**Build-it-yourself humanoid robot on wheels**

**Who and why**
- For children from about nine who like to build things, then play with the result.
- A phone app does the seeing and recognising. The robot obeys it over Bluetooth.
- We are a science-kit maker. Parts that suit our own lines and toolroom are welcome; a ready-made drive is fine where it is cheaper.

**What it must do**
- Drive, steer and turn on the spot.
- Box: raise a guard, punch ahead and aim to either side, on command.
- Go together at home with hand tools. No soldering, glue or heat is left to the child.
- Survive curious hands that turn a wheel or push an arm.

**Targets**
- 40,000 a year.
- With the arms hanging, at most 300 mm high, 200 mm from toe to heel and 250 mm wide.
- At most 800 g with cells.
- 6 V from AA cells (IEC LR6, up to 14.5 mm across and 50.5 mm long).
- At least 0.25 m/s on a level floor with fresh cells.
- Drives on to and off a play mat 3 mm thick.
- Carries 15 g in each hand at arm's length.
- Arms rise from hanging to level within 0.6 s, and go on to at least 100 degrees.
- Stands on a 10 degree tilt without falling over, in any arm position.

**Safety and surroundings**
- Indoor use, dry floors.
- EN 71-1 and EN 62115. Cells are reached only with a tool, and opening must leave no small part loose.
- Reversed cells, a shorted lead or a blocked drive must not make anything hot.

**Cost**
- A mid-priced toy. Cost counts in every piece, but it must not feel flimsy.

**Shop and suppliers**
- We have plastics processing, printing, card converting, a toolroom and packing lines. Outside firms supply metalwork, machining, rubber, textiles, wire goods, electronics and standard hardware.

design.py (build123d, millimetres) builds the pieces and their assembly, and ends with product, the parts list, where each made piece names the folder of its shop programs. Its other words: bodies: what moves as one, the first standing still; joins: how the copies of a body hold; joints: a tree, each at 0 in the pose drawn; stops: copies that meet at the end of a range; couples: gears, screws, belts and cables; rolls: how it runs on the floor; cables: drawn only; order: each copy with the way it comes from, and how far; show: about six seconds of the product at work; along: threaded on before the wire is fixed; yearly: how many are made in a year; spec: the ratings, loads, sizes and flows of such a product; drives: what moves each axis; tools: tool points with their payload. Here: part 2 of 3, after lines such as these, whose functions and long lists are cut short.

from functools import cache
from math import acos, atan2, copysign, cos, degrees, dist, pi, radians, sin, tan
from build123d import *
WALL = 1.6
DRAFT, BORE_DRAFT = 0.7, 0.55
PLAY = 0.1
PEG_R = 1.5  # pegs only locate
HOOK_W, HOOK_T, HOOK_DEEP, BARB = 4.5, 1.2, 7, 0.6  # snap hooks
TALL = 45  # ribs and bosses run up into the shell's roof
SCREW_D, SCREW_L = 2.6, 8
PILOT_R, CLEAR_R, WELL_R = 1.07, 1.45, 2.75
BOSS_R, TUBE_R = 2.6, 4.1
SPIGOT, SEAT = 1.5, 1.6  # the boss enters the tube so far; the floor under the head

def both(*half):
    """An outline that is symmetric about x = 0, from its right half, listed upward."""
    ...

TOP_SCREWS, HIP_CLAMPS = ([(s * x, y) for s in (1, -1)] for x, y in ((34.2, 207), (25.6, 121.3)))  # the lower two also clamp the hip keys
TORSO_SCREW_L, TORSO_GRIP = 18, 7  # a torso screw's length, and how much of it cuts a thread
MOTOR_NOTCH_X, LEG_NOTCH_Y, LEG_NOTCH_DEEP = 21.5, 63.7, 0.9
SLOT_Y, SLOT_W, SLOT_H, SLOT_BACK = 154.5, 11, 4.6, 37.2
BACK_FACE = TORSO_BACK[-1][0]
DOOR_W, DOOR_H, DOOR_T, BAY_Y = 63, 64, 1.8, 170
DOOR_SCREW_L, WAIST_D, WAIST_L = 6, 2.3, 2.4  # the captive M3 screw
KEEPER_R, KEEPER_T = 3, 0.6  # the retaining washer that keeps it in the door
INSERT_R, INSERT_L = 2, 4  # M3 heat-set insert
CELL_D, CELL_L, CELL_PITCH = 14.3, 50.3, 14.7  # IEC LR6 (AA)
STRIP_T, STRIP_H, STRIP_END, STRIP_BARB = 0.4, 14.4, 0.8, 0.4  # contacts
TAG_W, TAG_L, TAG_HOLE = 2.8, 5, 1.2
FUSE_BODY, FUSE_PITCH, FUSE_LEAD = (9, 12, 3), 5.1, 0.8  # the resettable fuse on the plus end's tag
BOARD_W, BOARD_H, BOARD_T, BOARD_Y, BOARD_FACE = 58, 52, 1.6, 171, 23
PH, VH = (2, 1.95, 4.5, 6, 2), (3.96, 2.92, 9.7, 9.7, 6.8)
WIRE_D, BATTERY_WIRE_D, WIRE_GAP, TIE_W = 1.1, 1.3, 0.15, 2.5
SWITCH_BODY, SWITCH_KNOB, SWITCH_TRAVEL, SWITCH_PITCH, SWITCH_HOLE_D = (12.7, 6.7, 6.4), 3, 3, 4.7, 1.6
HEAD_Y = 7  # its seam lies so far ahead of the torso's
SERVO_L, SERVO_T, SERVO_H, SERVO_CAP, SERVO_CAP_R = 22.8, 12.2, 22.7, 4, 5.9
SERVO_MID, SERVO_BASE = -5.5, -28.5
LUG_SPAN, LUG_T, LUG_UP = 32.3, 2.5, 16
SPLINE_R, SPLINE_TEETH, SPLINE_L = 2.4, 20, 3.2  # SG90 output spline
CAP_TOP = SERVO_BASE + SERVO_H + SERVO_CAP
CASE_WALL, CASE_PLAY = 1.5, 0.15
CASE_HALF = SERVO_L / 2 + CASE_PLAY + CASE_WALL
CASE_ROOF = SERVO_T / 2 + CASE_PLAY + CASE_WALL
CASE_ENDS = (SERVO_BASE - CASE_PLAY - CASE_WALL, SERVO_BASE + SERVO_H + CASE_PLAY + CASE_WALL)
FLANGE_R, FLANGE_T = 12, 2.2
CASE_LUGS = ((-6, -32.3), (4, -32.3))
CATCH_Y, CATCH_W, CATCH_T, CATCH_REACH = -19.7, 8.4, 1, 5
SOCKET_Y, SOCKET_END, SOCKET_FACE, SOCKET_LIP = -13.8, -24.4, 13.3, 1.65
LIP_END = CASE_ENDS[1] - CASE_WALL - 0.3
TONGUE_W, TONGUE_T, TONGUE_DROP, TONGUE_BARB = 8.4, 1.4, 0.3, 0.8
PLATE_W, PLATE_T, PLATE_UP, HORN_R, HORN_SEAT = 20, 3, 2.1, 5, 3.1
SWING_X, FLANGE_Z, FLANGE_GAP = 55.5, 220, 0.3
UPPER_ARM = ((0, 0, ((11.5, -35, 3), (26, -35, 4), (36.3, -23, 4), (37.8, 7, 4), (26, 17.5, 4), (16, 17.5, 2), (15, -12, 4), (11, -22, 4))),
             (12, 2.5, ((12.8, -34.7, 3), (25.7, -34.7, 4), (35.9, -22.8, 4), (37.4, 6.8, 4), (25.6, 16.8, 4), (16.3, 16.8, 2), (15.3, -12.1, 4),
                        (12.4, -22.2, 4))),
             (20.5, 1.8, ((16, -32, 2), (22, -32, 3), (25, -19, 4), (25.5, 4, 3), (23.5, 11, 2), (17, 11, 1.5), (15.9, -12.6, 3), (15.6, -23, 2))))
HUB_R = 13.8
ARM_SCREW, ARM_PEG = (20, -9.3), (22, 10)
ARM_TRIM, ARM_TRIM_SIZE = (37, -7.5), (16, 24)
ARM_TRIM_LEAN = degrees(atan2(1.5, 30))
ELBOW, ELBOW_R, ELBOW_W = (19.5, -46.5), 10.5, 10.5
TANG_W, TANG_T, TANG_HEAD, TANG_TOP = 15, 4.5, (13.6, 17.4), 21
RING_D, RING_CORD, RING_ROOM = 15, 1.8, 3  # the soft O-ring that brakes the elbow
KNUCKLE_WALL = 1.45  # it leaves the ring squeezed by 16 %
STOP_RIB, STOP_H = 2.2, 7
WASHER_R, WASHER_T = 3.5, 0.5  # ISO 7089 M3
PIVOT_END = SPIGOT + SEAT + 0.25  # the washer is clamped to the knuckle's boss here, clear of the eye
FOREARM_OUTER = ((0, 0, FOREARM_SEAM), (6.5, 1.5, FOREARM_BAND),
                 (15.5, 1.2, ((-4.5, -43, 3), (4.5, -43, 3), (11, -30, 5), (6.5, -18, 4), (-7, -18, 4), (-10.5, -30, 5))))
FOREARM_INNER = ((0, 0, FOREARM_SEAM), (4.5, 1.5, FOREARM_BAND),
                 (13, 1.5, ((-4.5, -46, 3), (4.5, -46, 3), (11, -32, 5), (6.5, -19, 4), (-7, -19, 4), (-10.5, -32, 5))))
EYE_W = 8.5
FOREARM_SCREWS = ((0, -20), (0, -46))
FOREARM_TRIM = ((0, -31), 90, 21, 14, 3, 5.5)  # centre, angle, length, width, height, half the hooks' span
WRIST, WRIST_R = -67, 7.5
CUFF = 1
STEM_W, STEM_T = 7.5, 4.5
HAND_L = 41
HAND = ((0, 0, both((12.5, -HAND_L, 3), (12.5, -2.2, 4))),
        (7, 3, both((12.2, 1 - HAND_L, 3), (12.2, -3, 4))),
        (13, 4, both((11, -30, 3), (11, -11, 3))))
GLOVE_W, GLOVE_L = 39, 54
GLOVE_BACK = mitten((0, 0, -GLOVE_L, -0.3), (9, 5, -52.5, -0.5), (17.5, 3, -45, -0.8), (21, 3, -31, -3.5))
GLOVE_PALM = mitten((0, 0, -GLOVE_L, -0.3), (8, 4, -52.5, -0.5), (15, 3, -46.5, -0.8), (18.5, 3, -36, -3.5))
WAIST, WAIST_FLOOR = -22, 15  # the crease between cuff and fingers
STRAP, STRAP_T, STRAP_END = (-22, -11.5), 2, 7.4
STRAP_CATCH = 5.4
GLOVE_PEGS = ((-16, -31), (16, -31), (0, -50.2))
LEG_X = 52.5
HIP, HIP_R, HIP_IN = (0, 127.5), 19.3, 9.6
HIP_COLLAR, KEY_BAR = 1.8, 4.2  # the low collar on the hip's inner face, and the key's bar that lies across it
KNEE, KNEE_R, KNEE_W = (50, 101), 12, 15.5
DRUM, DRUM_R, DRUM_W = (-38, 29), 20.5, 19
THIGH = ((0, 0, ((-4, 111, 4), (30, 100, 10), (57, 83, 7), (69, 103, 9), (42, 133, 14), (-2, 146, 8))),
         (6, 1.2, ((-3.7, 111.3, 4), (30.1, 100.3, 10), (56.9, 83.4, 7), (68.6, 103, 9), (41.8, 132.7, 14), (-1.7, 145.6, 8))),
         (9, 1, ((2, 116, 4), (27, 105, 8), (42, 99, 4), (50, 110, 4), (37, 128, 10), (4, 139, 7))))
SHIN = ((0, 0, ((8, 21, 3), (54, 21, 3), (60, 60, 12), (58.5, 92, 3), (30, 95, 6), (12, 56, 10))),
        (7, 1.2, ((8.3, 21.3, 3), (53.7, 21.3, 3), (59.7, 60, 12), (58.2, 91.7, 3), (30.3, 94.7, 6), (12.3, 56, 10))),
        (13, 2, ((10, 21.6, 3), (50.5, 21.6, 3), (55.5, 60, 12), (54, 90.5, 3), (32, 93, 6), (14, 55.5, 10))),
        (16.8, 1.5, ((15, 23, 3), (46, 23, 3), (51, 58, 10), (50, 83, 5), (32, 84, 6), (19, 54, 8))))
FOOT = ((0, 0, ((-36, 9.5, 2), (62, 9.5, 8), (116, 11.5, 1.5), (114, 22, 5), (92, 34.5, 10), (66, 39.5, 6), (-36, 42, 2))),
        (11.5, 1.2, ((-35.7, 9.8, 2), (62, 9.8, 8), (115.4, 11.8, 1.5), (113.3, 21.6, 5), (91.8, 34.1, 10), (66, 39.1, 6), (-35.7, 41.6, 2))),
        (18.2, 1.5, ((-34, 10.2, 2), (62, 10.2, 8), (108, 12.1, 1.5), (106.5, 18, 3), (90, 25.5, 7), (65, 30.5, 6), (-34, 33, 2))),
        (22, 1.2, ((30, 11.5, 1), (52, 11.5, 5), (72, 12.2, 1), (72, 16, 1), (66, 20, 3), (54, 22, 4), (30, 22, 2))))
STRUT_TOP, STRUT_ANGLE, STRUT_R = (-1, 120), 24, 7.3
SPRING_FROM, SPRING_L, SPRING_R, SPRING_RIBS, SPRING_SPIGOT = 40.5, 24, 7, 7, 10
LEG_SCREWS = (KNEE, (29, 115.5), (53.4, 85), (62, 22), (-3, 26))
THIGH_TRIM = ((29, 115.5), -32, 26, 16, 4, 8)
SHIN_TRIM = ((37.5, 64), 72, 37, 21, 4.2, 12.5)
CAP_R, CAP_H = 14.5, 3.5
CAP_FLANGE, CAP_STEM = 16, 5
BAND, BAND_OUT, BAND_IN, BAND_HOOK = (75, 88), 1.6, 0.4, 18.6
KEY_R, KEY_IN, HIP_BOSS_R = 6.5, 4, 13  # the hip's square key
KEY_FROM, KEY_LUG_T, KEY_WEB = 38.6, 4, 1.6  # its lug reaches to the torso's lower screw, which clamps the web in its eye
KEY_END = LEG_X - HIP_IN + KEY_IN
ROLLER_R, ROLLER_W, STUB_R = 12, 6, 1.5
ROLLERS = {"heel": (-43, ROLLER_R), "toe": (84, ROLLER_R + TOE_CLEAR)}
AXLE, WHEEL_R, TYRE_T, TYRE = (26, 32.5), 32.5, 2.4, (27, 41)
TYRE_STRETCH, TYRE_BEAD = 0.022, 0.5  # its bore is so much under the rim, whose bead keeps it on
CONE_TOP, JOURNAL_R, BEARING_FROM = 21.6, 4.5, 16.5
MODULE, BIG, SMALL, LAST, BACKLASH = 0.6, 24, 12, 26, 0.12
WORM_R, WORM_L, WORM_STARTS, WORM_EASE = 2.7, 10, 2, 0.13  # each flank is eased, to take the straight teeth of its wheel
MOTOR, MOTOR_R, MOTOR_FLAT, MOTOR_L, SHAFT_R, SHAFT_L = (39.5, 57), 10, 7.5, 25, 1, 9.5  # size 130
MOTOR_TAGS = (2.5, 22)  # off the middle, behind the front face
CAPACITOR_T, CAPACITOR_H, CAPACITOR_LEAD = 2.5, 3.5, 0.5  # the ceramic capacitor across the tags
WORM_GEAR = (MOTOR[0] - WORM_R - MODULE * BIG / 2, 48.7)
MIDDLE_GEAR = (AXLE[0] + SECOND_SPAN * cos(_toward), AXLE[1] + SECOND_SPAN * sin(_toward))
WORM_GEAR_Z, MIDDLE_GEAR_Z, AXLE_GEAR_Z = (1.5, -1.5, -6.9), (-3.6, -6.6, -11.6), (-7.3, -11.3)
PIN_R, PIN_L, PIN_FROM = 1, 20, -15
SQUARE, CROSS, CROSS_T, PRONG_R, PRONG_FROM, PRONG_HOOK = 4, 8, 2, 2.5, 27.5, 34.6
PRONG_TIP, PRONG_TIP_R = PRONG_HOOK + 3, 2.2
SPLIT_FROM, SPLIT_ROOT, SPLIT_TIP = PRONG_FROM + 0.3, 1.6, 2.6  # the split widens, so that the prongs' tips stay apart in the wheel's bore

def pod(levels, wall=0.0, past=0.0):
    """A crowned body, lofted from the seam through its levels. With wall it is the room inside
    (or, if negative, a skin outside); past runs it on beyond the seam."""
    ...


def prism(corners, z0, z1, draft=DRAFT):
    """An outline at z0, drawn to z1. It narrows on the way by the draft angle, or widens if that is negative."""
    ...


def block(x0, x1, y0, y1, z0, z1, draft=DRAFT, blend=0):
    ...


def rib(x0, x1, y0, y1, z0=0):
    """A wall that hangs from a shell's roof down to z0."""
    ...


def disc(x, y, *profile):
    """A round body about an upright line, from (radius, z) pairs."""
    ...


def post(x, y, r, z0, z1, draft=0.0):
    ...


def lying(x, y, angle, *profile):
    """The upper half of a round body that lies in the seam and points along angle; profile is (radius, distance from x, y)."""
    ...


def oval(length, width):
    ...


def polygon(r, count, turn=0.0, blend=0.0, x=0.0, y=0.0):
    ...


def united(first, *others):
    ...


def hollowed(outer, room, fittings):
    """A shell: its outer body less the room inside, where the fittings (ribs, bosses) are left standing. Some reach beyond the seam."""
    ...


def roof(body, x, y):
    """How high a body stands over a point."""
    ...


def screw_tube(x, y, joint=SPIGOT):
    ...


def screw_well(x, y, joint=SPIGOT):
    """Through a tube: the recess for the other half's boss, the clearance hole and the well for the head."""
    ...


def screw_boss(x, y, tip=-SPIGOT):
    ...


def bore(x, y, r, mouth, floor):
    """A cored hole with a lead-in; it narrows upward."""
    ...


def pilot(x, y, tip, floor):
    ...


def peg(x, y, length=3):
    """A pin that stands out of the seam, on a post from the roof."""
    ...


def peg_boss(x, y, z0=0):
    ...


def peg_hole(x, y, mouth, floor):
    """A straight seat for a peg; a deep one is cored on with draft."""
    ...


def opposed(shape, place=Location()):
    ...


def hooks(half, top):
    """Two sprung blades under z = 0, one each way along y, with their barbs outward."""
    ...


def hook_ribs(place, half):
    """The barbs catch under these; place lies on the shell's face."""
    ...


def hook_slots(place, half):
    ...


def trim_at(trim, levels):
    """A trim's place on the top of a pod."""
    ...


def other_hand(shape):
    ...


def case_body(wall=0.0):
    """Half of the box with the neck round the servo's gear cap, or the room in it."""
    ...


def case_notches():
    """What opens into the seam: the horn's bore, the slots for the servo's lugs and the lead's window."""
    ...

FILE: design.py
def case_shell():
    flange = lying(0, 0, -90, (FLANGE_R, -1), (FLANGE_R, 4)) & block(-15, 15, -FLANGE_T, 0, 0, 15)
    return united(case_body(), flange).cut(case_body(CASE_WALL), *case_notches())


def case_edges():
    return [(s, SERVO_MID + s * CASE_HALF) for s in (1, -1)]


def catch_windows():
    return [block(x - s * 0.2, x + s * 3, CATCH_Y - 2.6, CATCH_Y + 2.6, -CATCH_REACH, CASE_ROOF, -DRAFT).cut(case_body()) for s, x in case_edges()]


def socket_rooms():
    """The two grooves under the socket's lips; they open into the box."""
    return [block(SERVO_MID + s * (HORN_R + 0.2), SERVO_MID + s * (PLATE_W / 2 + 0.15), SOCKET_END - 0.1, LIP_END, SOCKET_FACE - SOCKET_LIP, 5,
                  -DRAFT) for s in (1, -1)]


@cache
def make_servo_case_right():
    """The deep half, with the socket and two loop catches."""
    floor, head = SOCKET_FACE - PLATE_UP + FLANGE_GAP - PLATE_T - PLAY, SOCKET_Y + PLATE_W / 2 + PLAY
    tail, half = SOCKET_Y - PLATE_W / 2 - PLAY, PLATE_W / 2 + 1.8
    with BuildPart() as part:
        add(case_shell())
        add([block(SERVO_MID - half, SERVO_MID + half, SOCKET_END, CASE_ENDS[1] - 0.2, CASE_ROOF - 0.5, SOCKET_FACE),
             block(-10.3, SERVO_MID + half, head, -1.2, CASE_ROOF - 0.5, SOCKET_FACE),
             *(block(SERVO_MID - CASE_HALF + 0.2, SERVO_MID + CASE_HALF - 0.2, y, y + 1.5, CASE_ROOF - 0.5, SOCKET_FACE - 0.1)
               for y in (SOCKET_END + 0.1, -14.5, -6.8))])
        add([*socket_rooms(), block(SERVO_MID - HORN_R - 0.3, SERVO_MID + HORN_R + 0.3, tail - 3.6, LIP_END - 0.2, 5, SOCKET_FACE + 0.1, -DRAFT),
             block(SERVO_MID - PLATE_W / 2 - 0.15, SERVO_MID + PLATE_W / 2 + 0.15, LIP_END - 0.4, head - 0.05, CASE_ROOF, SOCKET_FACE + 0.1, -DRAFT)],
            mode=Mode.SUBTRACT)
        # a sprung tongue, whose barb snaps behind the plate; it falls away, so that the lips carry the arm
        low = floor - TONGUE_DROP
        with BuildSketch(Plane.YZ.offset(SERVO_MID)):
            Polygon((head + 0.8, floor - TONGUE_T), (head + 0.8, floor), (tail - PLAY, low), (tail - PLAY, floor + TONGUE_BARB),
                    (tail - 0.6, floor + TONGUE_BARB), (tail - 2.4, low), (tail - 2.4, low - TONGUE_T), align=None)
        extrude(amount=TONGUE_W / 2, both=True)
        add(block(SERVO_MID - 2.4, SERVO_MID + 2.4, tail - 3, tail - PLAY / 2, low, floor + 1, 0), mode=Mode.SUBTRACT)  # the horn's screw passes here
        for s, x in case_edges():
            y0, y1 = CATCH_Y - CATCH_W / 2, CATCH_Y + CATCH_W / 2
            add([block(x - s * 0.5, x + s * (PLAY + CATCH_T), y0, y1, 0, 5.8),
                 block(x + s * PLAY, x + s * (PLAY + CATCH_T), y0, y1, 0, -CATCH_REACH - 1.6, blend=0.3),
                 post(x + s * 0.9, -6.4, 1.9, 0, 4.5, DRAFT)])
        add(catch_windows(), mode=Mode.SUBTRACT)
        add([post(x, y, PEG_R + 1.4, 0, CASE_ROOF - 0.2, DRAFT) for x, y in CASE_LUGS])
        add([peg_hole(x, y, 0, CASE_ROOF - 1.6) for x, y in CASE_LUGS], mode=Mode.SUBTRACT)
    return part.part


@cache
def make_servo_lid_left():
    """The shallow half, with two barbs and two locating pegs."""
    with BuildPart() as part:
        add(case_shell())
        for s, x in case_edges():
            with BuildSketch(Plane.XZ.offset(-CATCH_Y)):
                Polygon(*[(x - s * 0.5, 0), (x, 0), (x + s * BARB, CATCH_REACH - 0.7), (x + s * BARB, CATCH_REACH - 0.15),
                          (x - s * 0.5, CATCH_REACH - 0.15)][::s], align=None)
            extrude(amount=2.3, both=True)
            add(post(x + s * 0.9, -6.4, 1.9, 0, 1.8))
        add([disc(x, y, (PEG_R - 0.4, -3), (PEG_R, -2.5), (PEG_R, 0), (PEG_R + 1.1, 0), (PEG_R + 1.1, 2.2)) for x, y in CASE_LUGS])
    return part.part


def make_servo_case_left():
    return other_hand(make_servo_case_right())


def make_servo_lid_right():
    return other_hand(make_servo_lid_left())


def spline(grow=0.0):
    count = 2 * SPLINE_TEETH
    return tuple(((SPLINE_R + grow - 0.25 * (k % 2)) * sin(-2 * pi * k / count), (SPLINE_R + grow - 0.25 * (k % 2)) * cos(2 * pi * k / count), 0)
                 for k in range(count))


def make_horn():
    """The square plate on a servo's output. z = 0 is the flange's face."""
    with BuildPart() as part:
        with BuildSketch(Plane.XY.offset(PLATE_UP)):
            RectangleRounded(PLATE_W, PLATE_W, 4)
        extrude(amount=PLATE_T)
        add(post(0, 0, HORN_R, PLATE_UP, CAP_TOP + 0.3, DRAFT))
        add(prism(spline(0.02), CAP_TOP, CAP_TOP + SPLINE_L, 0), mode=Mode.SUBTRACT)
        add(disc(0, 0, (1.2, 0), (1.2, HORN_SEAT), (2.3, HORN_SEAT), (2.3, PLATE_UP + PLATE_T + 1)), mode=Mode.SUBTRACT)
    return part.part


# ---------------------------------------------------------------- upper arm and elbow
@cache
def arm_body(wall=0.0):
    """Half of the upper arm with its hub, or the room in it. The hub's end is solid round the horn."""
    hub = lying(0, 0, 0, (HUB_R - wall, -1), (HUB_R - wall, 30)) & block(FLANGE_GAP + wall * 4, 21, -20, 20, 0, 20)
    return united(pod(UPPER_ARM, wall), hub)


def on_arm_face():
    """The upper arm's outer face: x fore and aft, y up along it, z outward."""
    return Pos(*ARM_TRIM) * Rot(0, 0, -ARM_TRIM_LEAN) * Rot(0, 90, 0)


def arm_notches():
    """What opens into the seam: the horn's neck and plate, the trim's window and the elbow's tang."""
    x, y = ELBOW
    window = on_arm_face() * prism(oval(ARM_TRIM_SIZE[0] + 0.3, ARM_TRIM_SIZE[1] + 0.3), -2.6, 2, 0)
    return [lying(-1, 0, 0, (HORN_R + PLAY, 0), (HORN_R + PLAY, 4)), window,
            block(PLATE_UP - PLAY, PLATE_UP + PLATE_T + PLAY, -PLATE_W / 2 - 0.15, PLATE_W / 2 + 0.15, -1, 12,
                  0.6) & block(-1, 9, -15, 15, -1, 15, 0) & plate_room(),
            block(x - 0.15, x + TANG_T + 0.15, y + ELBOW_R, y + TANG_TOP + 1, -1, TANG_W / 2 + PLAY)]


def plate_room():
    return Plane.YZ.location * block(-PLATE_W / 2 - PLAY, PLATE_W / 2 + PLAY, -15, PLATE_W / 2 + PLAY, 0, 8, 0, blend=4)


def upper_arm(rear):
    x, y = ELBOW
    backing = [Pos(*ARM_TRIM) * Rot(0, 0, -ARM_TRIM_LEAN) * rib(-8, -3.75, d - 0.6, d + 0.6) for d in (-7, 7)]
    tie = rib(14, ARM_SCREW[0] - 1.5, ARM_SCREW[1] - 1.6, ARM_SCREW[1] + 1.6, 0.5)  # from the boss to the wall
    fittings = [rib(8, 30, y + TANG_HEAD[0] - 2.2, y + TANG_HEAD[0] - 0.2), rib(8, 33, y + TANG_HEAD[1] + 0.2, y + TANG_HEAD[1] + 1.4), *backing,
                *((screw_tube(*ARM_SCREW), peg_boss(*ARM_PEG)) if rear else (united(screw_boss(*ARM_SCREW), tie), peg(*ARM_PEG)))]
    holes = [screw_well(*ARM_SCREW), peg_hole(*ARM_PEG, 0, 17)] if rear else [pilot(*ARM_SCREW, -SPIGOT, 18.6)]
    with BuildPart() as part:
        add(hollowed(arm_body(), arm_body(WALL), fittings))
        add([*arm_notches(), *holes], mode=Mode.SUBTRACT)
    return part.part


@cache
def make_upper_arm_rear_right():
    return upper_arm(True)


@cache
def make_upper_arm_front_left():
    return upper_arm(False)


def make_upper_arm_rear_left():
    return other_hand(make_upper_arm_rear_right())


def make_upper_arm_front_right():
    return other_hand(make_upper_arm_front_left())


def shoulder_trim_body(wall=0.0):
    w, l = ARM_TRIM_SIZE
    return Pos(0, 0, -3.5) * pod(((0, 0, oval(w, l)), (4.2, 1, oval(w - 0.2, l - 0.2)), (6, 1.5, oval(w - 6, l - 7))), wall, 1 * bool(wall))


def make_shoulder_trim():
    """It shows through the upper arm's window; its flange lies behind the wall."""
    with BuildPart() as part:
        add(shoulder_trim_body())
        add(prism(oval(ARM_TRIM_SIZE[0] + 2.2, ARM_TRIM_SIZE[1] + 2.2), -3.5, -2.3, 0))
        add(shoulder_trim_body(1.4), mode=Mode.SUBTRACT)
    return part.part


def knuckle_body(wall=0.0):
    return disc(0, 0, (ELBOW_R - wall, 0), (ELBOW_R - wall - 0.15, ELBOW_W - wall - 1), (ELBOW_R - wall - 1.1, ELBOW_W - wall))


def make_elbow_knuckle():
    """The dark barrel: x forward, y up, z = 0 on the forearm's eye. Its boss is the pivot, and the rib across it stops the elbow."""
    half, ear, bore_r = TANG_W / 2, TANG_W / 2 + 2.5, ELBOW_R - KNUCKLE_WALL
    tang = both((half, ELBOW_R - 5, 0), (half, TANG_HEAD[0], 0), (ear, TANG_HEAD[0], 0.5), (ear, TANG_HEAD[1], 0.5), (half, TANG_HEAD[1], 0),
                (half, TANG_TOP, 1))
    room = united(knuckle_body(KNUCKLE_WALL), disc(0, 0, (bore_r + 0.35, 0), (bore_r - 0.1, 0.7)))
    stop = rib(-STOP_RIB / 2, STOP_RIB / 2, -ELBOW_R, ELBOW_R, RING_ROOM + 0.3)
    with BuildPart() as part:
        add(hollowed(united(knuckle_body(), prism(tang, 0, TANG_T)), room, [screw_boss(0, 0, -PIVOT_END), stop]))
        add([pilot(0, 0, -PIVOT_END, ELBOW_W - 1.8), disc(0, 0, (5, ELBOW_W - 0.4), (6.2, ELBOW_W + 0.2))], mode=Mode.SUBTRACT)
    return part.part


# ---------------------------------------------------------------- forearm, hand and glove
@cache
def forearm_body(inner, wall=0.0):
    """Half of the forearm with its wrist, or the room in it; the inner half carries the elbow's eye."""
    wrist = lying(0, -45, -90, (WRIST_R - wall, 0), (WRIST_R - wall, 30)) & block(-10, 10, WRIST + wall, -40, 0, 10)
    if not inner:
        return united(pod(FOREARM_OUTER, wall), wrist)
    r, top = ELBOW_R - wall, EYE_W - wall
    rings = [(r - 0.1, 4.4), (r - 0.22, 4.5), (r - 0.26, 6), (r - 0.38, 6.1), (r - 0.42, top - 0.5)]  # two faint steps, outside only
    eye = disc(0, 0, (r, 0), *([(r - 0.15, top - 0.6)] if wall else rings), (r - 0.8, top))
    return united(pod(FOREARM_INNER, wall), wrist, eye, block(wall - 8, 8 - wall, -17, -3, 0, EYE_W - 1.2 - wall))


def stem_notch(y):
    return block(-STEM_W / 2 - PLAY, STEM_W / 2 + PLAY, y - 3, y + 3, -1, STEM_T / 2 + PLAY, 0)


def forearm_notches():
    return [stem_notch(WRIST), stem_notch(WRIST + 7.5)]


def wrist_rib():
    return rib(-WRIST_R, WRIST_R, WRIST + 5, WRIST + 6.3)


def eye_fittings():
    """In the eye: a spigot for the O-ring, two quarters of which rise on as the elbow's stops; the pivot's tube; and four webs."""
    r, edge, taper = RING_D / 2, STOP_RIB / 2 + 0.06, tan(radians(BORE_DRAFT))
    lean = (STOP_H - RING_ROOM / 2) * taper
    spigot = post(0, 0, r - lean, -STOP_H, TALL, -BORE_DRAFT).cut(post(0, 0, r - 1.35 + lean, -STOP_H - 1, TALL + 1, BORE_DRAFT))
    spigot = spigot.cut(*opposed(block(-edge, 12, -edge, 12, -STOP_H - 0.1, -RING_ROOM)))
    webs = [Rot(0, 0, turn) * rib(-0.5, 0.5, 1 - ELBOW_R, ELBOW_R - 1, 0.1) for turn in (45, 135)]
    return [spigot, post(0, 0, WASHER_R + 1.35, SPIGOT, TALL, -DRAFT), *webs]


def pivot_well():
    r, floor = BOSS_R + 0.2, SPIGOT + SEAT
    return disc(0, 0, (r + 0.6, -0.1), (r + 0.4, SPIGOT - 0.1), (r, SPIGOT + 0.3), (r, floor), (WASHER_R + 0.2, floor), (WASHER_R + 0.35, EYE_W + 4))


@cache
def make_forearm_inner_left():
    outer = united(forearm_body(True), disc(0, 0, (6, EYE_W - 0.5), (5.7, EYE_W + 1.6), (5, EYE_W + 2.3)))
    fittings = [*eye_fittings(), *(screw_tube(x, y) for x, y in FOREARM_SCREWS), wrist_rib()]
    with BuildPart() as part:
        add(hollowed(outer, forearm_body(True, WALL), fittings))
        add([*forearm_notches(), pivot_well(), *(screw_well(x, y) for x, y in FOREARM_SCREWS)], mode=Mode.SUBTRACT)
        add(block(-1.2, 1.2, WRIST + 7.2, WRIST + 10.5, 4, 12, -DRAFT), mode=Mode.SUBTRACT)  # the slot in the wrist
    return part.part


@cache
def make_forearm_outer_right():
    trim = trim_at(FOREARM_TRIM, FOREARM_OUTER), FOREARM_TRIM[-1]
    fittings = [*(screw_boss(x, y) for x, y in FOREARM_SCREWS), wrist_rib(), *hook_ribs(*trim)]
    with BuildPart() as part:
        add(hollowed(forearm_body(False), forearm_body(False, WALL), fittings))
        add([*forearm_notches(), *hook_slots(*trim), *(pilot(x, y, -SPIGOT, roof(pod(FOREARM_OUTER), x, y) - 2) for x, y in FOREARM_SCREWS)],
            mode=Mode.SUBTRACT)
    return part.part


def make_forearm_inner_right():
    return other_hand(make_forearm_inner_left())


def make_forearm_outer_left():
    return other_hand(make_forearm_outer_right())


def trim_body(trim, wall=0.0):
    _, _, length, width, height, _ = trim
    return pod(((0, 0, oval(width, length)), (height - 1.6, 0.8, oval(width - 0.8, length - 0.8)), (height, 1.2, oval(width - 6, length - 8))), wall,
               0.5 * bool(wall))


def oval_trim(trim):
    """A dark oval boss, long along y, on two hooks."""
    with BuildPart() as part:
        add(trim_body(trim))
        add(trim_body(trim, 1.3), mode=Mode.SUBTRACT)
        add(hooks(trim[-1], trim[-2] - 0.9))
    return part.part


def make_forearm_trim():
    return oval_trim(FOREARM_TRIM)


def finger_gaps():
    return [block(x - 0.85, x + 0.85, -HAND_L - 2, -22, -8, 15) for x in (-5.5, 0, 5.5)]


def make_hand():
    """Four bent fingers and a stem that the wrist closes round; the glove hides it."""
    stem = both((STEM_W / 2, -3.5, 0), (STEM_W / 2, WALL + 0.3, 0), (5.1, WALL + 0.3, 0), (5.1, 4.8, 0), (STEM_W / 2, 4.8, 0), (STEM_W / 2, 7, 0.8))
    with BuildPart() as part:
        add(hollowed(pod(HAND), pod(HAND, 2, 1), [rib(-0.8, 0.8, -20, -3, -STEM_T / 2)]))
        add([prism(stem, 0, s * STEM_T / 2) for s in (1, -1)])
        add(block(-9.6, 9.6, -HAND_L, 2 - HAND_L, 0, -7))
        add(finger_gaps(), mode=Mode.SUBTRACT)
    return part.part


@cache
def glove_body(palm, wall=0.0):
    if not palm:
        return pod(GLOVE_BACK, wall)
    floor, top = Vector(-30, WAIST, WAIST_FLOOR - wall * 1.15), GLOVE_PALM[-1][0] - WAIST_FLOOR + 0.3
    ends = [floor + (0, s * 13, top) for s in (1, -1)]
    crease = Wire([*(Edge.make_tangent_arc(end, (0, -s, -0.03), floor) for s, end in zip((1, -1), ends)),
                   *(Edge.make_line(end, floor + (0, 0, 30)) for end in ends)])
    return pod(GLOVE_PALM, wall).cut(Solid.extrude(Face(crease), (60, 0, 0)))


def cuff_wall():
    """The end of the cuff, thickened behind the wrist's opening; it closes round the hand's stem."""
    return rib(-WRIST_R - 2, WRIST_R + 2, -CUFF - WALL - 0.2, -1)


def cuff_notches():
    """What opens into the seam: the round opening for the wrist, and the notch for the stem."""
    return [lying(0, -3, 90, (WRIST_R + 0.6, 0), (WRIST_R + 0.6, 5)) & block(-10, 10, -CUFF - 0.3, 3, -1, 10), stem_notch(-CUFF)]


def strap_groove(s, length=12):
    """Across the inside of a strap's end, for the palm's barb. It widens toward the cuff."""
    return Pos(0, STRAP[0] - 0.5) * Rot(-90, 0, 0) * block(s * (GLOVE_W / 2 - 1), s * (GLOVE_W / 2 + 0.75), 1.2, STRAP_CATCH, 0, length, -BORE_DRAFT)


def make_glove_back():
    """The ends of its strap reach over the seam and snap onto the palm; a fingernail lifts them."""
    strap = pod(GLOVE_BACK, -STRAP_T) & block(-30, 30, *STRAP, 0, 30, 1.5)
    end = Plane.YZ.location * block(*STRAP, -STRAP_END, 5, -30, 30, 0, blend=3)
    ends = [end & block(s * (GLOVE_W / 2 + PLAY), s * (GLOVE_W / 2 + STRAP_T), *STRAP, 0, -STRAP_END - 1, BORE_DRAFT) for s in (1, -1)]
    with BuildPart() as part:
        add(hollowed(united(glove_body(False), strap), glove_body(False, WALL), [cuff_wall(), *(peg_boss(x, y) for x, y in GLOVE_PEGS)]))
        add(ends)
        add([*cuff_notches(), strap_groove(1), strap_groove(-1), *(peg_hole(x, y, 0, 11 if x else 4) for x, y in GLOVE_PEGS)], mode=Mode.SUBTRACT)
    return part.part


def make_glove_palm():
    x, top = GLOVE_W / 2, STRAP_CATCH - PLAY
    with BuildPart() as part:
        add(hollowed(glove_body(True), glove_body(True, WALL), [cuff_wall(), *(peg(x, y) for x, y in GLOVE_PEGS)]))
        add(cuff_notches(), mode=Mode.SUBTRACT)
        for s in (1, -1):
            barb = ((x - 0.6, 0), (x, 0), (x + 0.05, 1.8), (x + PLAY + BARB, top - 0.6), (x + PLAY + BARB, top), (x - 0.6, top))
            with BuildSketch(Plane.XZ.offset(-sum(STRAP) / 2)):
                Polygon(*[(s * u, v) for u, v in barb][::s], align=None)
            extrude(amount=2.5, both=True)
    return part.part


# ---------------------------------------------------------------- legs
def along_strut(distance):
    return STRUT_TOP[0] - distance * sin(radians(STRUT_ANGLE)), STRUT_TOP[1] - distance * cos(radians(STRUT_ANGLE))


def on_strut(distance):
    """x runs down the strut."""
    return Pos(*along_strut(distance)) * Rot(0, 0, -90 - STRUT_ANGLE)

@cache
def leg_body(inner, wall=0.0):
    """Half of the leg: hip, thigh, knee, shin, foot, heel drum and strut; or the room in it."""
    w, face = wall, HIP_IN - HIP_COLLAR - wall
    if inner:
        hip = [(HIP_R - 0.2 - w, face - 0.8), (HIP_R - 1 - w, face), (HIP_BOSS_R - w, face), (HIP_BOSS_R - 0.2 - w, HIP_IN - w)]
    else:
        hip = [(HIP_R - 0.2 - w, 7.4 - w / 2), (15.5 - w / 2, 11.2 - w), (10 - w / 3, 13.4 - w), (4, 14.3 - w)]
    bodies = [pod(THIGH, w), pod(SHIN, w), pod(FOOT, w), disc(*HIP, (HIP_R - w, 0), *hip),
              disc(*KNEE, (KNEE_R - w, 0), (KNEE_R - 0.3 - w, KNEE_W - 2.2 - w / 2), (KNEE_R - 1 - w, KNEE_W - 0.8 - w * 0.7),
                   (KNEE_R - 2.5 - w / 2, KNEE_W - w)),
              disc(*DRUM, (DRUM_R - w, 0), (DRUM_R - 0.3 - w, DRUM_W - 4 - w / 3), (DRUM_R - 1.7 - w, DRUM_W - w)),
              on_strut(0) * lying(0, 0, 0, (STRUT_R - w, 3), (STRUT_R - w, 88))]
    if wall:
        bodies.append(block(KNEE[0] - 6, KNEE[0] + 4, KNEE[1] - 14, KNEE[1] - 7, 0, 10.5))  # the knee opens into the shin
    if not inner:
        bodies.append(disc(*AXLE, (12.6 - w, 0), (12.2 - w, 15 - w / 2), (8.2 - w * 0.6, CONE_TOP - w)))
    return united(*bodies)


def spring_gap():
    return on_strut(SPRING_FROM) * block(-0.1, SPRING_L + 0.1, -9, 9, -1, 9, -DRAFT)


def leg_notches():
    """What opens into the seam: the rollers' slots and the window for the motor's lead."""
    return [*(post(x, y, ROLLER_R + 0.8, -1, ROLLER_W / 2 + 0.5, DRAFT) for x, y in ROLLERS.values()),
            block(12, 21, LEG_NOTCH_Y - 1.7, LEG_NOTCH_Y + 1.7, -1, LEG_NOTCH_DEEP)]


def band_slab(grow=0.0):
    return block(BAND[0] - grow, BAND[1] + grow, 0, 50, -1, 30, -DRAFT)


def motor_ribs():
    x, y = MOTOR
    return [rib(x - 5.5, x + 6.5, y - 1.6, y - 0.2), rib(x - 13, x + 13, y + 4, y + 5.2), rib(x - 12.5, x + 12.5, y + 11, y + 12.2),
            rib(x - 7.5, x + 7.5, y + MOTOR_L + 0.2, y + MOTOR_L + 1.5)]


def motor_room():
    """Round a size 130 motor: its can and the bearing boss at each end."""
    can = lying(*MOTOR, 90, (3 + PLAY, -3), (3 + PLAY, 1), (MOTOR_R + PLAY, 1), (MOTOR_R + PLAY, MOTOR_L - 1), (5 + PLAY, MOTOR_L - 1),
                (5 + PLAY, MOTOR_L + 3))
    return can & block(0, 80, 0, 120, -1, MOTOR_FLAT + PLAY, 0)


def leg_half(inner, fittings, holes):
    """What both halves share: the motor's cradle, the rollers' bearings, the heel cap's window and the toe band's groove."""
    with BuildPart() as outer:
        add(leg_body(inner))
        add(spring_gap(), mode=Mode.SUBTRACT)
        # the groove runs on round the sole's edge, so that the band's hooks meet no ledge
        add(band_slab(0.15).cut(block(0, 150, -5, 14, -2, BAND_HOOK - 1.5, 0), pod(FOOT, BAND_IN + PLAY, 2)), mode=Mode.SUBTRACT)
    (toe, height), beside = ROLLERS["toe"], ROLLER_W / 2 + 0.5
    shared = [*(solid for r in motor_ribs() for solid in r.cut(motor_room()).solids()),
              *(post(x, y, STUB_R + 1.4, beside, TALL, -DRAFT) for x, y in ROLLERS.values()), rib(toe - 1.6, toe + 1.6, 8, height, beside)]
    bearings = [bore(x, y, STUB_R + 0.15, beside, beside + 4.5).fuse(post(x, y, STUB_R - 0.3, beside + 4, 16, BORE_DRAFT)) for x, y in ROLLERS.values()]
    with BuildPart() as part:
        add(hollowed(outer.part, leg_body(inner, WALL), shared + fittings))
        add([*leg_notches(), *bearings, *holes, bore(*DRUM, CAP_R + 0.15, DRUM_W - WALL, DRUM_W + 1)], mode=Mode.SUBTRACT)
    return part.part


def key_pocket(grow=0.0):
    return prism(polygon(KEY_R + 0.08 + grow * 1.4, 4, 0, 0.4 + grow, *HIP), HIP_IN - KEY_IN - grow, TALL, -DRAFT)


def key_groove(grow=0.0):
    """Across the hip's collar, for the key's bar."""
    length, half = HIP_BOSS_R + 0.6 + grow, KEY_BAR / 2 + PLAY + grow
    return block(HIP[0] - length, HIP[0] + length, HIP[1] - half, HIP[1] + half, HIP_IN - HIP_COLLAR - grow, TALL, -DRAFT)


def strut_windows():
    return [on_strut(d) * block(-2.5, 2.5, -1.2, 1.2, 4, 10, -DRAFT) for d in (SPRING_FROM - 6.5, SPRING_FROM + SPRING_L + 6.5)]


@cache
def make_leg_inner_left():
    pins = ((WORM_GEAR, -WORM_GEAR_Z[-1]), (MIDDLE_GEAR, -MIDDLE_GEAR_Z[-1]))
    fittings = [key_pocket(SEAT), key_groove(WALL), post(*AXLE, SQUARE / 2 + 1.6, -AXLE_GEAR_Z[1] + 0.2, TALL, -DRAFT),
                *(screw_tube(x, y) for x, y in LEG_SCREWS), *(post(*at, PIN_R + 1.4, z + 0.2, TALL, -DRAFT) for at, z in pins)]
    field = trim_at(SHIN_TRIM, SHIN) * prism(oval(SHIN_TRIM[3], SHIN_TRIM[2] + 4), -0.3, 1, -20)  # a shallow oval, opposite the shin's trim
    holes = [key_pocket(), key_groove(), post(*HIP, CLEAR_R, 0, HIP_IN), *strut_windows(), *(screw_well(x, y) for x, y in LEG_SCREWS),
             post(*AXLE, SQUARE / 2, 5, 15.3), field,
             *(disc(*at, (PIN_R + 0.4, z + 0.1), (PIN_R + 0.03, z + 0.6), (PIN_R + 0.03, -PIN_FROM)) for at, z in pins)]
    return leg_half(True, fittings, holes)


@cache
def make_leg_outer_right():
    pins = ((WORM_GEAR, WORM_GEAR_Z[0]), (MIDDLE_GEAR, MIDDLE_GEAR_Z[0]))
    trims = [(trim_at(trim, levels), trim[-1]) for trim, levels in ((THIGH_TRIM, THIGH), (SHIN_TRIM, SHIN))]
    keeper = rib(MOTOR[0] - 2.5, MOTOR[0] + 3.5, MOTOR[1] - WORM_L - 4, MOTOR[1] - WORM_L - 2.7)  # the worm can't leave its shaft
    fittings = [post(*AXLE, JOURNAL_R + 1.6, BEARING_FROM, TALL, -DRAFT), *(screw_boss(x, y) for x, y in LEG_SCREWS), keeper,
                *(solid for trim in trims for solid in hook_ribs(*trim)),
                *(post(*at, PIN_R + 1.4, z + 0.2, TALL, -DRAFT) for at, z in pins)]
    holes = [bore(*AXLE, JOURNAL_R + 0.16, BEARING_FROM, CONE_TOP + 1),
             *(pilot(x, y, -SPIGOT, roof(leg_body(False), x, y) - 1.9) for x, y in LEG_SCREWS), 
             *(solid for trim in trims for solid in hook_slots(*trim)),
             *(bore(*at, PIN_R + 0.12, z + 0.2, PIN_FROM + PIN_L + 0.3).fuse(post(*at, PIN_R - 0.25, PIN_FROM + PIN_L, 13, BORE_DRAFT)) for at,
               z in pins)]
    return leg_half(False, fittings, holes)


def make_leg_inner_right():
    return other_hand(make_leg_inner_left())


def make_leg_outer_left():
    return other_hand(make_leg_outer_right())


def make_hip_key():
    """Drawn on the torso's seam. The leg is screwed tight onto its square peg. The peg lies in the torso's wall, and a torso screw clamps
    the web of its eye 17 further in, so that the leg can neither splay nor toe in."""
    (x, y), face, top = HIP_CLAMPS[0], LEG_X - HIP_IN, KEY_LUG_T / 2
    square = Plane.YZ.location * prism(polygon(KEY_R, 4, 0, 0.5, HIP[1]), KEY_FROM - 1, KEY_END, 0)
    lug = ((x + 1, y - TUBE_R + 0.6, 0), (KEY_FROM + 0.5, HIP[1] - 4, 0), (KEY_FROM + 0.5, HIP[1] + 4, 0), (x - 1.5, y + TUBE_R - 0.6, 0))
    with BuildPart() as part:
        add(square & block(KEY_FROM, LEG_X, HIP[1] - 10, HIP[1] + 10, 0, 10))
        add([prism(lug, 0, top), post(x, y, TUBE_R, 0, top, DRAFT),
             block(face + PLAY / 2, face + HIP_COLLAR - PLAY, HIP[1] - KEY_BAR / 2, HIP[1] + KEY_BAR / 2, 0, HIP_BOSS_R - 0.3, BORE_DRAFT)])
        add(disc(x, y, (CLEAR_R, -1), (CLEAR_R, KEY_WEB / 2), (BOSS_R + PLAY, KEY_WEB / 2), (BOSS_R + PLAY, top - 0.4), (BOSS_R + 0.5, top + 0.1)),
            mode=Mode.SUBTRACT)
        mirror(about=Plane.XY)
        add(Pos(KEY_END, HIP[1]) * Rot(0, -90, 0) * bore(0, 0, PILOT_R, 0, SCREW_L - SEAT + 1.5), mode=Mode.SUBTRACT)
    return part.part


def make_mock_spring():
    """A ribbed sleeve along y, with a spigot at each end."""
    pitch, spigot, end = SPRING_L / SPRING_RIBS, STRUT_R - WALL - PLAY, SPRING_L / 2 + SPRING_SPIGOT
    with BuildPart() as part:
        with BuildSketch():
            Polygon((3.4, -end), (spigot - 0.4, -end), (spigot, 0.5 - end), (spigot, end - 0.5), (spigot - 0.4, end), (4, end), align=None)
            with Locations(*((spigot - 0.4, (k + 0.5) * pitch - SPRING_L / 2) for k in range(SPRING_RIBS))):
                Ellipse(SPRING_R - spigot + 0.4, pitch / 2 - 0.1)
            Polygon((0, -end), (3.4, -end), (4, end), (0, end), align=None, mode=Mode.SUBTRACT)
        revolve(axis=Axis.Y)
    return part.part


def make_heel_cap():
    """z = 0 is the drum's face. The flange lies behind it, and the stems of the two caps meet at the leg's seam."""
    under, back, seam = CAP_H - 2.1, -WALL - PLAY, PLAY - DRUM_W
    with BuildPart() as part:
        with BuildSketch(Plane.XZ):
            Polygon((0, under), (CAP_STEM - 1.2, under), (CAP_STEM - 1, seam), (CAP_STEM, seam), (CAP_STEM + 0.2, under), (CAP_R - 2.9, under),
                    (CAP_R - 1.6, 0.3), (CAP_R - 1.5, back - 1.3),
                    (CAP_FLANGE, back - 1.3), (CAP_FLANGE, back), (CAP_R, back), (CAP_R - 0.1, 1), (CAP_R - 3, CAP_H), (7.5, CAP_H),
                    (6.5, CAP_H - 0.6), (0, CAP_H - 0.6), align=None)
        revolve(axis=Axis.Z)
        add(block(-4, 4, -CAP_FLANGE - 1, 0.3 - CAP_R, back - 2, back, 0), mode=Mode.SUBTRACT)  # clears the heel roller's bearing
    return part.part


def make_thigh_trim():
    return oval_trim(THIGH_TRIM)


def make_shin_trim():
    return oval_trim(SHIN_TRIM)


def across_foot(wall):
    """Both halves of the foot, toed in by the draft and stood on the toe band's rear face: x across, y up, z forward."""
    middle = sum(BAND) / 2
    half = (Pos(middle, 0) * Rot(0, DRAFT, 0) * Pos(-middle, 0) * pod(FOOT, wall, 1)) & block(BAND[0] - 3, BAND[1] + 3, 0, 60, 0, 40, 0)
    return Pos(0, 0, -BAND[0]) * Rot(0, -90, 0) * united(half, half.mirror(Plane.XY))


def band_mouth():
    """Between the band's two hooks; their tips are chamfered, and lead it down the foot's sides."""
    return prism(both((BAND_HOOK + 3, 7.8, 0), (BAND_HOOK, 10.8, 0), (BAND_HOOK, 14, 0)), -1, 20)


def make_toe_band():
    """It straddles the foot in a shallow groove and hooks under the sole."""
    with BuildPart() as part:
        add(across_foot(-BAND_OUT))
        add(block(-30, 30, 0, 60, 0, BAND[1] - BAND[0], 0), mode=Mode.INTERSECT)
        add([across_foot(BAND_IN), band_mouth()], mode=Mode.SUBTRACT)
    return part.part


def make_roller():
    half = ROLLER_W / 2
    profile = [(STUB_R - 0.4, half + 4), (STUB_R, half + 3.6), (STUB_R, half + 0.3), (2.4, half + 0.3), (2.5, 0.8), (ROLLER_R - 2.2, 0.8),
               (ROLLER_R - 2, half), (ROLLER_R - 0.8, half), (ROLLER_R - 0.15, half - 1.5)]
    with BuildPart() as part:
        add(disc(0, 0, *((r, -z) for r, z in profile), (ROLLER_R, 0), *profile[::-1]))
    return part.part


# ---------------------------------------------------------------- wheel drive
def teeth(count):
    """The face of an involute spur gear, 20 degrees, with a tooth on +y."""
    pitch = MODULE * count / 2
    base, tip, root = pitch * cos(radians(20)), pitch + MODULE * 0.95, pitch - MODULE * 1.25
    involute = lambda a: tan(a) - a
    half = lambda r: (pi * MODULE / 2 - BACKLASH) / (2 * pitch) + involute(radians(20)) - involute(acos(min(base / r, 1)))
    start, edges = max(base, root + 0.1), []
    for k in range(count):
        at = lambda r, s, j=k: Vector(r * cos(a := pi / 2 + 2 * pi * j / count + s * half(r)), r * sin(a))
        middle = (start + tip) / 2
        edges += [Edge.make_line(at(root, -1), at(start, -1)), Edge.make_three_point_arc(at(start, -1), at(middle, -1), at(tip, -1)),
                  Edge.make_line(at(tip, -1), at(tip, 1)),
                  Edge.make_three_point_arc(at(tip, 1), at(middle, 1), at(start, 1)), Edge.make_line(at(start, 1), at(root, 1)),
                  Edge.make_line(at(root, 1), at(root, -1, k + 1))]
    return Face(Wire(edges))


def compound_gear(heights):
    """A wheel under z = 0 with a pinion below it, free on a steel pin."""
    top, step, end = heights
    with BuildPart() as part:
        extrude(teeth(BIG), top - step, dir=(0, 0, -1))
        extrude(teeth(SMALL), top - end, dir=(0, 0, -1))
        add(disc(0, 0, (PIN_R + 0.4, 0.1), (PIN_R + 0.08, -0.3), (PIN_R + 0.08, end - top - 1)), mode=Mode.SUBTRACT)
    return part.part


def make_worm_gear():
    return compound_gear(WORM_GEAR_Z)


def make_middle_gear():
    return compound_gear(MIDDLE_GEAR_Z)


def make_axle_gear():
    with BuildPart() as part:
        extrude(teeth(LAST), AXLE_GEAR_Z[0] - AXLE_GEAR_Z[1], dir=(0, 0, -1))
        with BuildSketch():
            Rectangle(SQUARE + 0.12, SQUARE + 0.12, rotation=45)
        extrude(amount=-10, mode=Mode.SUBTRACT)
        with BuildSketch():
            Circle(MODULE * (LAST / 2 - 3.5))
            Circle(SQUARE + 0.2, mode=Mode.SUBTRACT)
        extrude(amount=-2, mode=Mode.SUBTRACT)
    return part.part


def make_worm():
    """Right-handed, along +z; a groove crosses +y at the height of the worm gear's axis. Greased, its lead of 12.5 degrees doesn't lock,
    so a wheel that is forced by hand turns the motor and strips no tooth."""
    pitch, root, tip = pi * MODULE, WORM_R - 1.25 * MODULE, WORM_R + 0.8 * MODULE
    lead, half = WORM_STARTS * pitch, lambda r: pitch / 4 + WORM_EASE + (r - WORM_R) * tan(radians(20))
    first = (MOTOR[1] - 2 - WORM_GEAR[1]) % pitch - 2 * lead
    section = Face(Wire.make_polygon([(0, r, s * half(r)) for r, s in ((root, -1), (tip + 0.1, -1), (tip + 0.1, 1), (root, 1))]))
    turn = Solid.sweep(section, Wire([Edge.make_helix(lead, lead, WORM_R).rotate(Axis.Z, 90)]), is_frenet=True)
    with BuildPart() as part:
        add(post(0, 0, tip, 0, WORM_L))
        for k in range(round((WORM_L + 2 * lead) / pitch) + 2):
            if -0.8 - lead < first + k * pitch < WORM_L + 0.8:
                add(Pos(0, 0, first + k * pitch) * turn, mode=Mode.SUBTRACT, clean=False)
        add(disc(0, 0, (SHAFT_R + 0.3, -0.1), (SHAFT_R - 0.04, 0.4), (SHAFT_R - 0.04, WORM_L + 1)), mode=Mode.SUBTRACT, clean=False)
    return part.part


def cross(span, thick):
    a, b = span / 2, thick / 2
    return both((b, -a, 0), (b, -b, 0), (a, -b, 0), (a, b, 0), (b, b, 0), (b, a, 0))


def make_axle():
    """Along z, which counts from the leg's seam: journal, square for the gear, ribbed shank, collar, journal, cross for the wheel
    and two barbed prongs."""
    with BuildPart() as part:
        add(disc(0, 0, (SQUARE / 2 - 0.5, -15), (SQUARE / 2 - 0.1, -14.6), (SQUARE / 2 - 0.1, AXLE_GEAR_Z[1])))
        add(prism(polygon(SQUARE / 2**0.5, 4), AXLE_GEAR_Z[1], AXLE_GEAR_Z[0] + PLAY, 0))
        add(prism(cross(6, CROSS_T), AXLE_GEAR_Z[0] + PLAY, BEARING_FROM - 1, 0))
        add(prism(cross(CROSS, CROSS_T), BEARING_FROM - 1, PRONG_FROM, 0))
        add([disc(0, 0, (0, BEARING_FROM - 2), (JOURNAL_R + 1.2, BEARING_FROM - 1.7), (JOURNAL_R + 1.2, BEARING_FROM - 0.3), (0, BEARING_FROM)),
             disc(0, 0, (0, CONE_TOP - 3.2), (JOURNAL_R, CONE_TOP - 3), (JOURNAL_R, CONE_TOP), (0, CONE_TOP + 0.2))])
        add(disc(0, 0, (PRONG_R, PRONG_FROM - 0.5), (PRONG_R, PRONG_HOOK), (PRONG_R + BARB, PRONG_HOOK), (PRONG_R + BARB, PRONG_HOOK + 0.6),
                 (PRONG_TIP_R, PRONG_TIP))
            & block(-4, 4, -1.8, 1.8, 0, TALL, 0))
        with BuildSketch(Plane.XZ):
            Polygon((-SPLIT_ROOT / 2, SPLIT_FROM), (SPLIT_ROOT / 2, SPLIT_FROM), (SPLIT_TIP / 2, PRONG_TIP), (-SPLIT_TIP / 2, PRONG_TIP), align=None)
        extrude(amount=PRONG_R, both=True, mode=Mode.SUBTRACT)
    return part.part


def wheel_sectors(wall=0.0):
    """Six raised panels on the wheel's face."""
    sector = ((-4.2 + wall, 9.5 + wall, 1), (4.2 - wall, 9.5 + wall, 1), (11.3 - wall * 1.5, 24 - wall, 2), (0, 27 - wall, 6),
              (-11.3 + wall * 1.5, 24 - wall, 2))
    return [Rot(0, 0, 60 * k) * prism(sector, TYRE[1] - 0.5 - wall * 1.2, TYRE[1] + 3 - wall, 15) for k in range(6)]


def make_wheel():
    rim, (back, face), hub = WHEEL_R - TYRE_T, TYRE, CONE_TOP + 0.4
    middle = (back + face) / 2
    with BuildPart() as part:
        with BuildSketch(Plane.XZ):
            Polygon((rim - 0.1, back), (rim, middle - 1.5), (rim + TYRE_BEAD, middle - 0.7), (rim + TYRE_BEAD, middle + 0.7), (rim, middle + 1.5),
                    (rim - 0.1, face), (4.5, face), (4.4, PRONG_HOOK - PLAY), (PRONG_R + PLAY, PRONG_HOOK - PLAY), (PRONG_R + 0.25, hub), (5.3, hub),
                    (5.5, face - WALL),
                    (7.4, face - WALL), (7.6, hub), (8.7, hub), (8.9, face - WALL), (rim - WALL - 0.15, face - WALL), (rim - WALL, back), align=None)
        revolve(axis=Axis.Z)
        add(wheel_sectors())
        add(wheel_sectors(WALL), mode=Mode.SUBTRACT)
        add(prism(cross(CROSS + 0.15, CROSS_T + 0.15), PRONG_FROM + 0.2, hub - 1, -DRAFT), mode=Mode.SUBTRACT)
    return part.part


def make_tyre():
    rim, (back, face) = WHEEL_R - TYRE_T, TYRE
    inner, middle = rim * (1 - TYRE_STRETCH), (back + face) / 2
    with BuildPart() as part:
        with BuildSketch(Plane.XZ):
            with BuildLine():
                Polyline((WHEEL_R - 0.3, face - 0.5), (WHEEL_R - 0.9, face), (rim - 0.1, face), (inner, face - 1), (inner, middle + 1.5),
                         (inner + TYRE_BEAD, middle + 0.7), (inner + TYRE_BEAD, middle - 0.7), (inner, middle - 1.5), (inner, back + 1),
                         (rim - 0.1, back), (WHEEL_R - 0.9, back), (WHEEL_R - 0.3, back + 0.5))
                ThreePointArc((WHEEL_R - 0.3, back + 0.5), (WHEEL_R, middle), (WHEEL_R - 0.3, face - 0.5))
            make_face()
        revolve(axis=Axis.Z)
    return part.part


# ---------------------------------------------------------------- bought parts
def pan_screw(d, length, head_d, head_h, point):
    with BuildPart() as part:
        add(disc(0, 0, (d / 2 - point * 0.5, -length), (d / 2, point - length), (d / 2, 0), (head_d / 2, 0), (head_d / 2, head_h / 2),
                 (head_d * 0.45, head_h * 0.78), (head_d / 3, head_h)))
        add(prism(cross(head_d * 0.6, d / 4.5), head_h + 0.1, head_h * 0.35, 5), mode=Mode.SUBTRACT)
    return part.part


def make_screw():
    return pan_screw(SCREW_D, SCREW_L, 4.9, 2.16, 2.08)


def make_torso_screw():
    return pan_screw(SCREW_D, TORSO_SCREW_L, 4.9, 2.16, 2.08)


def make_horn_screw():
    return pan_screw(2.2, 6.5, 4.2, 1.83, 1.76)


def make_door_screw():
    """Captive: its thread is driven through the washer under the door, which then rides on its waist. Undone, it lifts the door."""
    with BuildPart() as part:
        add(pan_screw(3, DOOR_SCREW_L, 5.6, 2.4, 0.4))
        with BuildSketch():
            Circle(2)
            Circle(WAIST_D / 2, mode=Mode.SUBTRACT)
        extrude(amount=-WAIST_L, mode=Mode.SUBTRACT)
    return part.part


def make_door_washer():
    with BuildPart() as part:
        with BuildSketch():
            Circle(KEEPER_R)
            Circle(WAIST_D / 2, mode=Mode.SUBTRACT)
        extrude(amount=KEEPER_T)
    return part.part


def make_door_insert():
    with BuildPart() as part:
        with BuildSketch():
            Circle(INSERT_R)
            Circle(1.5, mode=Mode.SUBTRACT)
        extrude(amount=-INSERT_L)
    return part.part


def make_elbow_washer():
    with BuildPart() as part:
        with BuildSketch():
            Circle(WASHER_R)
            Circle(1.6, mode=Mode.SUBTRACT)
        extrude(amount=WASHER_T)
    return part.part


def make_elbow_ring():
    with BuildPart() as part:
        Torus((RING_D + RING_CORD) / 2, RING_CORD / 2)
    return part.part


def make_gear_pin():
    with BuildPart() as part:
        add(disc(0, 0, (PIN_R - 0.2, 0), (PIN_R, 0.2), (PIN_R, PIN_L - 0.2), (PIN_R - 0.2, PIN_L)))
    return part.part


def make_cell():
    r = CELL_D / 2
    with BuildPart() as part:
        add(disc(0, 0, (r - 0.4, 0), (r, 0.5), (r, CELL_L - 1.7), (r - 0.4, CELL_L - 1.2), (2.55, CELL_L - 1.2), (2.55, CELL_L)))
    return part.part


def make_battery_fuse():
    """Drawn on the plus end contact: one lead lies on its tag, and the battery lead's red wire starts on the other."""
    (width, length, thick), top = FUSE_BODY, -STRIP_H - TAG_L - 0.5
    middle, level = FUSE_PITCH / 2, STRIP_T + FUSE_LEAD / 2
    with BuildPart() as part:
        add(block(middle - width / 2, middle + width / 2, top - length, top, level - thick / 2, level + thick / 2, 0, blend=1))
        add([block(x - FUSE_LEAD / 2, x + FUSE_LEAD / 2, top - 1, top + 2.9, STRIP_T, STRIP_T + FUSE_LEAD, 0) for x in (0, FUSE_PITCH)])
    return part.part


def make_servo():
    """SG90 size, with its inside undrawn. z runs along the output and counts from the box's flange; its two blue lugs show through the box."""
    top, lug = SERVO_BASE + SERVO_H, SERVO_BASE + LUG_UP
    with BuildPart() as part:
        add(block(-SERVO_T / 2, SERVO_T / 2, SERVO_MID - SERVO_L / 2, SERVO_MID + SERVO_L / 2, SERVO_BASE, top, 0, blend=0.6))
        with BuildSketch(Plane.XY.offset(lug)):
            with Locations((0, SERVO_MID)):
                RectangleRounded(SERVO_T - 0.2, LUG_SPAN, 0.8)
            with Locations((0, SERVO_MID - 13.9), (0, SERVO_MID + 13.9)):
                Circle(1, mode=Mode.SUBTRACT)
            with Locations((0, SERVO_MID - 15.5), (0, SERVO_MID + 15.5)):
                Rectangle(1.1, 2, mode=Mode.SUBTRACT)
        extrude(amount=LUG_T)
        add([post(0, 0, SERVO_CAP_R - 0.05, top, CAP_TOP), post(0, -6, 2.7, top, CAP_TOP)])
        add(post(0, 0, SPLINE_R + 0.03, CAP_TOP - 5, 0), mode=Mode.SUBTRACT)
    return part.part


def make_servo_output():
    with BuildPart() as part:
        add([post(0, 0, SPLINE_R, CAP_TOP - 5, CAP_TOP), prism(spline(), CAP_TOP, CAP_TOP + SPLINE_L, 0)])
        add(post(0, 0, 0.85, CAP_TOP - 3, 5), mode=Mode.SUBTRACT)
    return part.part


def make_motor():
    """Size 130, with its shaft along +z from the front face and two solder tags on its end cap. It comes with a capacitor across them,
    which stands over the end cap and keeps the brushes' sparks off the leads."""
    span, edge, top = MOTOR_TAGS[0] + CAPACITOR_LEAD, MOTOR_R + 1.5 * CAPACITOR_LEAD, -MOTOR_L - 2 * PLAY
    with BuildPart() as part:
        add(disc(0, 0, (5, -MOTOR_L - 2), (5, -MOTOR_L), (MOTOR_R, -MOTOR_L), (MOTOR_R, 0), (3, 0), (3, 1.6)))
        add(block(-MOTOR_FLAT, MOTOR_FLAT, -12, 12, -30, 5, 0), mode=Mode.INTERSECT)
        add([block(x - 1, x + 1, MOTOR_R - 1, MOTOR_R + 2.5, -MOTOR_TAGS[1] - 0.15, 0.15 - MOTOR_TAGS[1], 0)
             for x in (-MOTOR_TAGS[0], MOTOR_TAGS[0])])
        add([*(post(s * MOTOR_TAGS[0], MOTOR_R + CAPACITOR_LEAD / 2, CAPACITOR_LEAD / 2, top - 1, -MOTOR_TAGS[1]) for s in (1, -1)),
             block(-span, span, edge - CAPACITOR_T, edge, top, top - CAPACITOR_H, 0, blend=0.3)])
        add(post(0, 0, SHAFT_R + 0.02, -MOTOR_L, 2), mode=Mode.SUBTRACT)
    return part.part


def make_motor_shaft():
    with BuildPart() as part:
        add(post(0, 0, SHAFT_R, -MOTOR_L, SHAFT_L))
    return part.part


def make_switch():
    (length, width, height), travel = SWITCH_BODY, (SWITCH_KNOB + SWITCH_TRAVEL) / 2
    with BuildPart() as part:
        Box(length, width, height, align=(Align.CENTER, Align.CENTER, Align.MIN))
        add(block(-travel, travel, -SWITCH_KNOB / 2 - 0.03, SWITCH_KNOB / 2 + 0.03, height - 3, height, 0), mode=Mode.SUBTRACT)
    return part.part


def make_switch_knob():
    with BuildPart() as part:
        Box(SWITCH_KNOB, SWITCH_KNOB, 8, align=(Align.CENTER, Align.CENTER, Align.MIN))
    return part.part


def header(ways, series):
    """Upright; the pins lie in a row along x, and the slot in one wall keys the plug."""
    pitch, end, width, height, _ = series
    half = (ways - 1) * pitch / 2 + end
    with BuildPart() as part:
        add(block(-half, half, -width / 2, width / 2, 0, height, 0))
        add([block(0.5 - half, half - 0.5, 0.5 - width / 2, width / 2 - 0.5, 1.6, height + 1, 0), block(-1, 1, 0, width, 1.6, height + 1, 0)],
            mode=Mode.SUBTRACT)
    return part.part


def plug(ways, series):
    pitch, end, width, height, out = series
    half = (ways - 1) * pitch / 2 + end
    with BuildPart() as part:
        add([block(0.49 - half, half - 0.49, 0.49 - width / 2, width / 2 - 0.49, 1.6, height + 0.5, 0),
             block(-0.9, 0.9, 0, width / 2, 2, height + 0.5, 0), block(-half, half, -width / 2, width / 2, height + 0.4, height + out, 0)])
    return part.part


def make_servo_header():
    return header(3, PH)


def make_motor_header():
    return header(2, PH)


def make_battery_header():
    return header(2, VH)


def make_servo_plug():
    return plug(3, PH)


def make_motor_plug():
    return plug(2, PH)


def make_battery_plug():
    return plug(2, VH)


def cable_tie(wires, d=WIRE_D):
    """Drawn tight round wires that run along z, side by side along x; its tail is cut off."""
    pitch = d + WIRE_GAP
    with BuildPart() as part:
        with BuildSketch():
            SlotOverall(wires * pitch + 2, pitch + 2)
            with Locations((0, pitch / 2 + 2)):
                RectangleRounded(4, 3.6, 0.5)
            SlotOverall(wires * pitch, pitch, mode=Mode.SUBTRACT)
        extrude(amount=TIE_W / 2, both=True)
    return part.part


def make_servo_lead_tie():
    return cable_tie(3)


def make_motor_lead_tie():
    return cable_tie(2)


def make_battery_lead_tie():
    return cable_tie(2, BATTERY_WIRE_D)


# ---------------------------------------------------------------- where things sit (worked out for the right side, and mirrored)
SIDES = {1: "right", -1: "left"}
BACK = Plane.XZ.location
FRONT = Plane((0, 0, 0), (-1, 0, 0), (0, 1, 0)).location
OVER = Rot(0, 180, 0)
HEAD = Pos(0, HEAD_Y, 0)
BOARD = Pos(0, BOARD_FACE + BOARD_T, BOARD_Y) * BACK
DOOR = BACK * Pos(0, 0, BACK_FACE - DOOR_T)
SWITCH = FRONT * Pos(0, SLOT_Y, BOARD_FACE + BOARD_T)
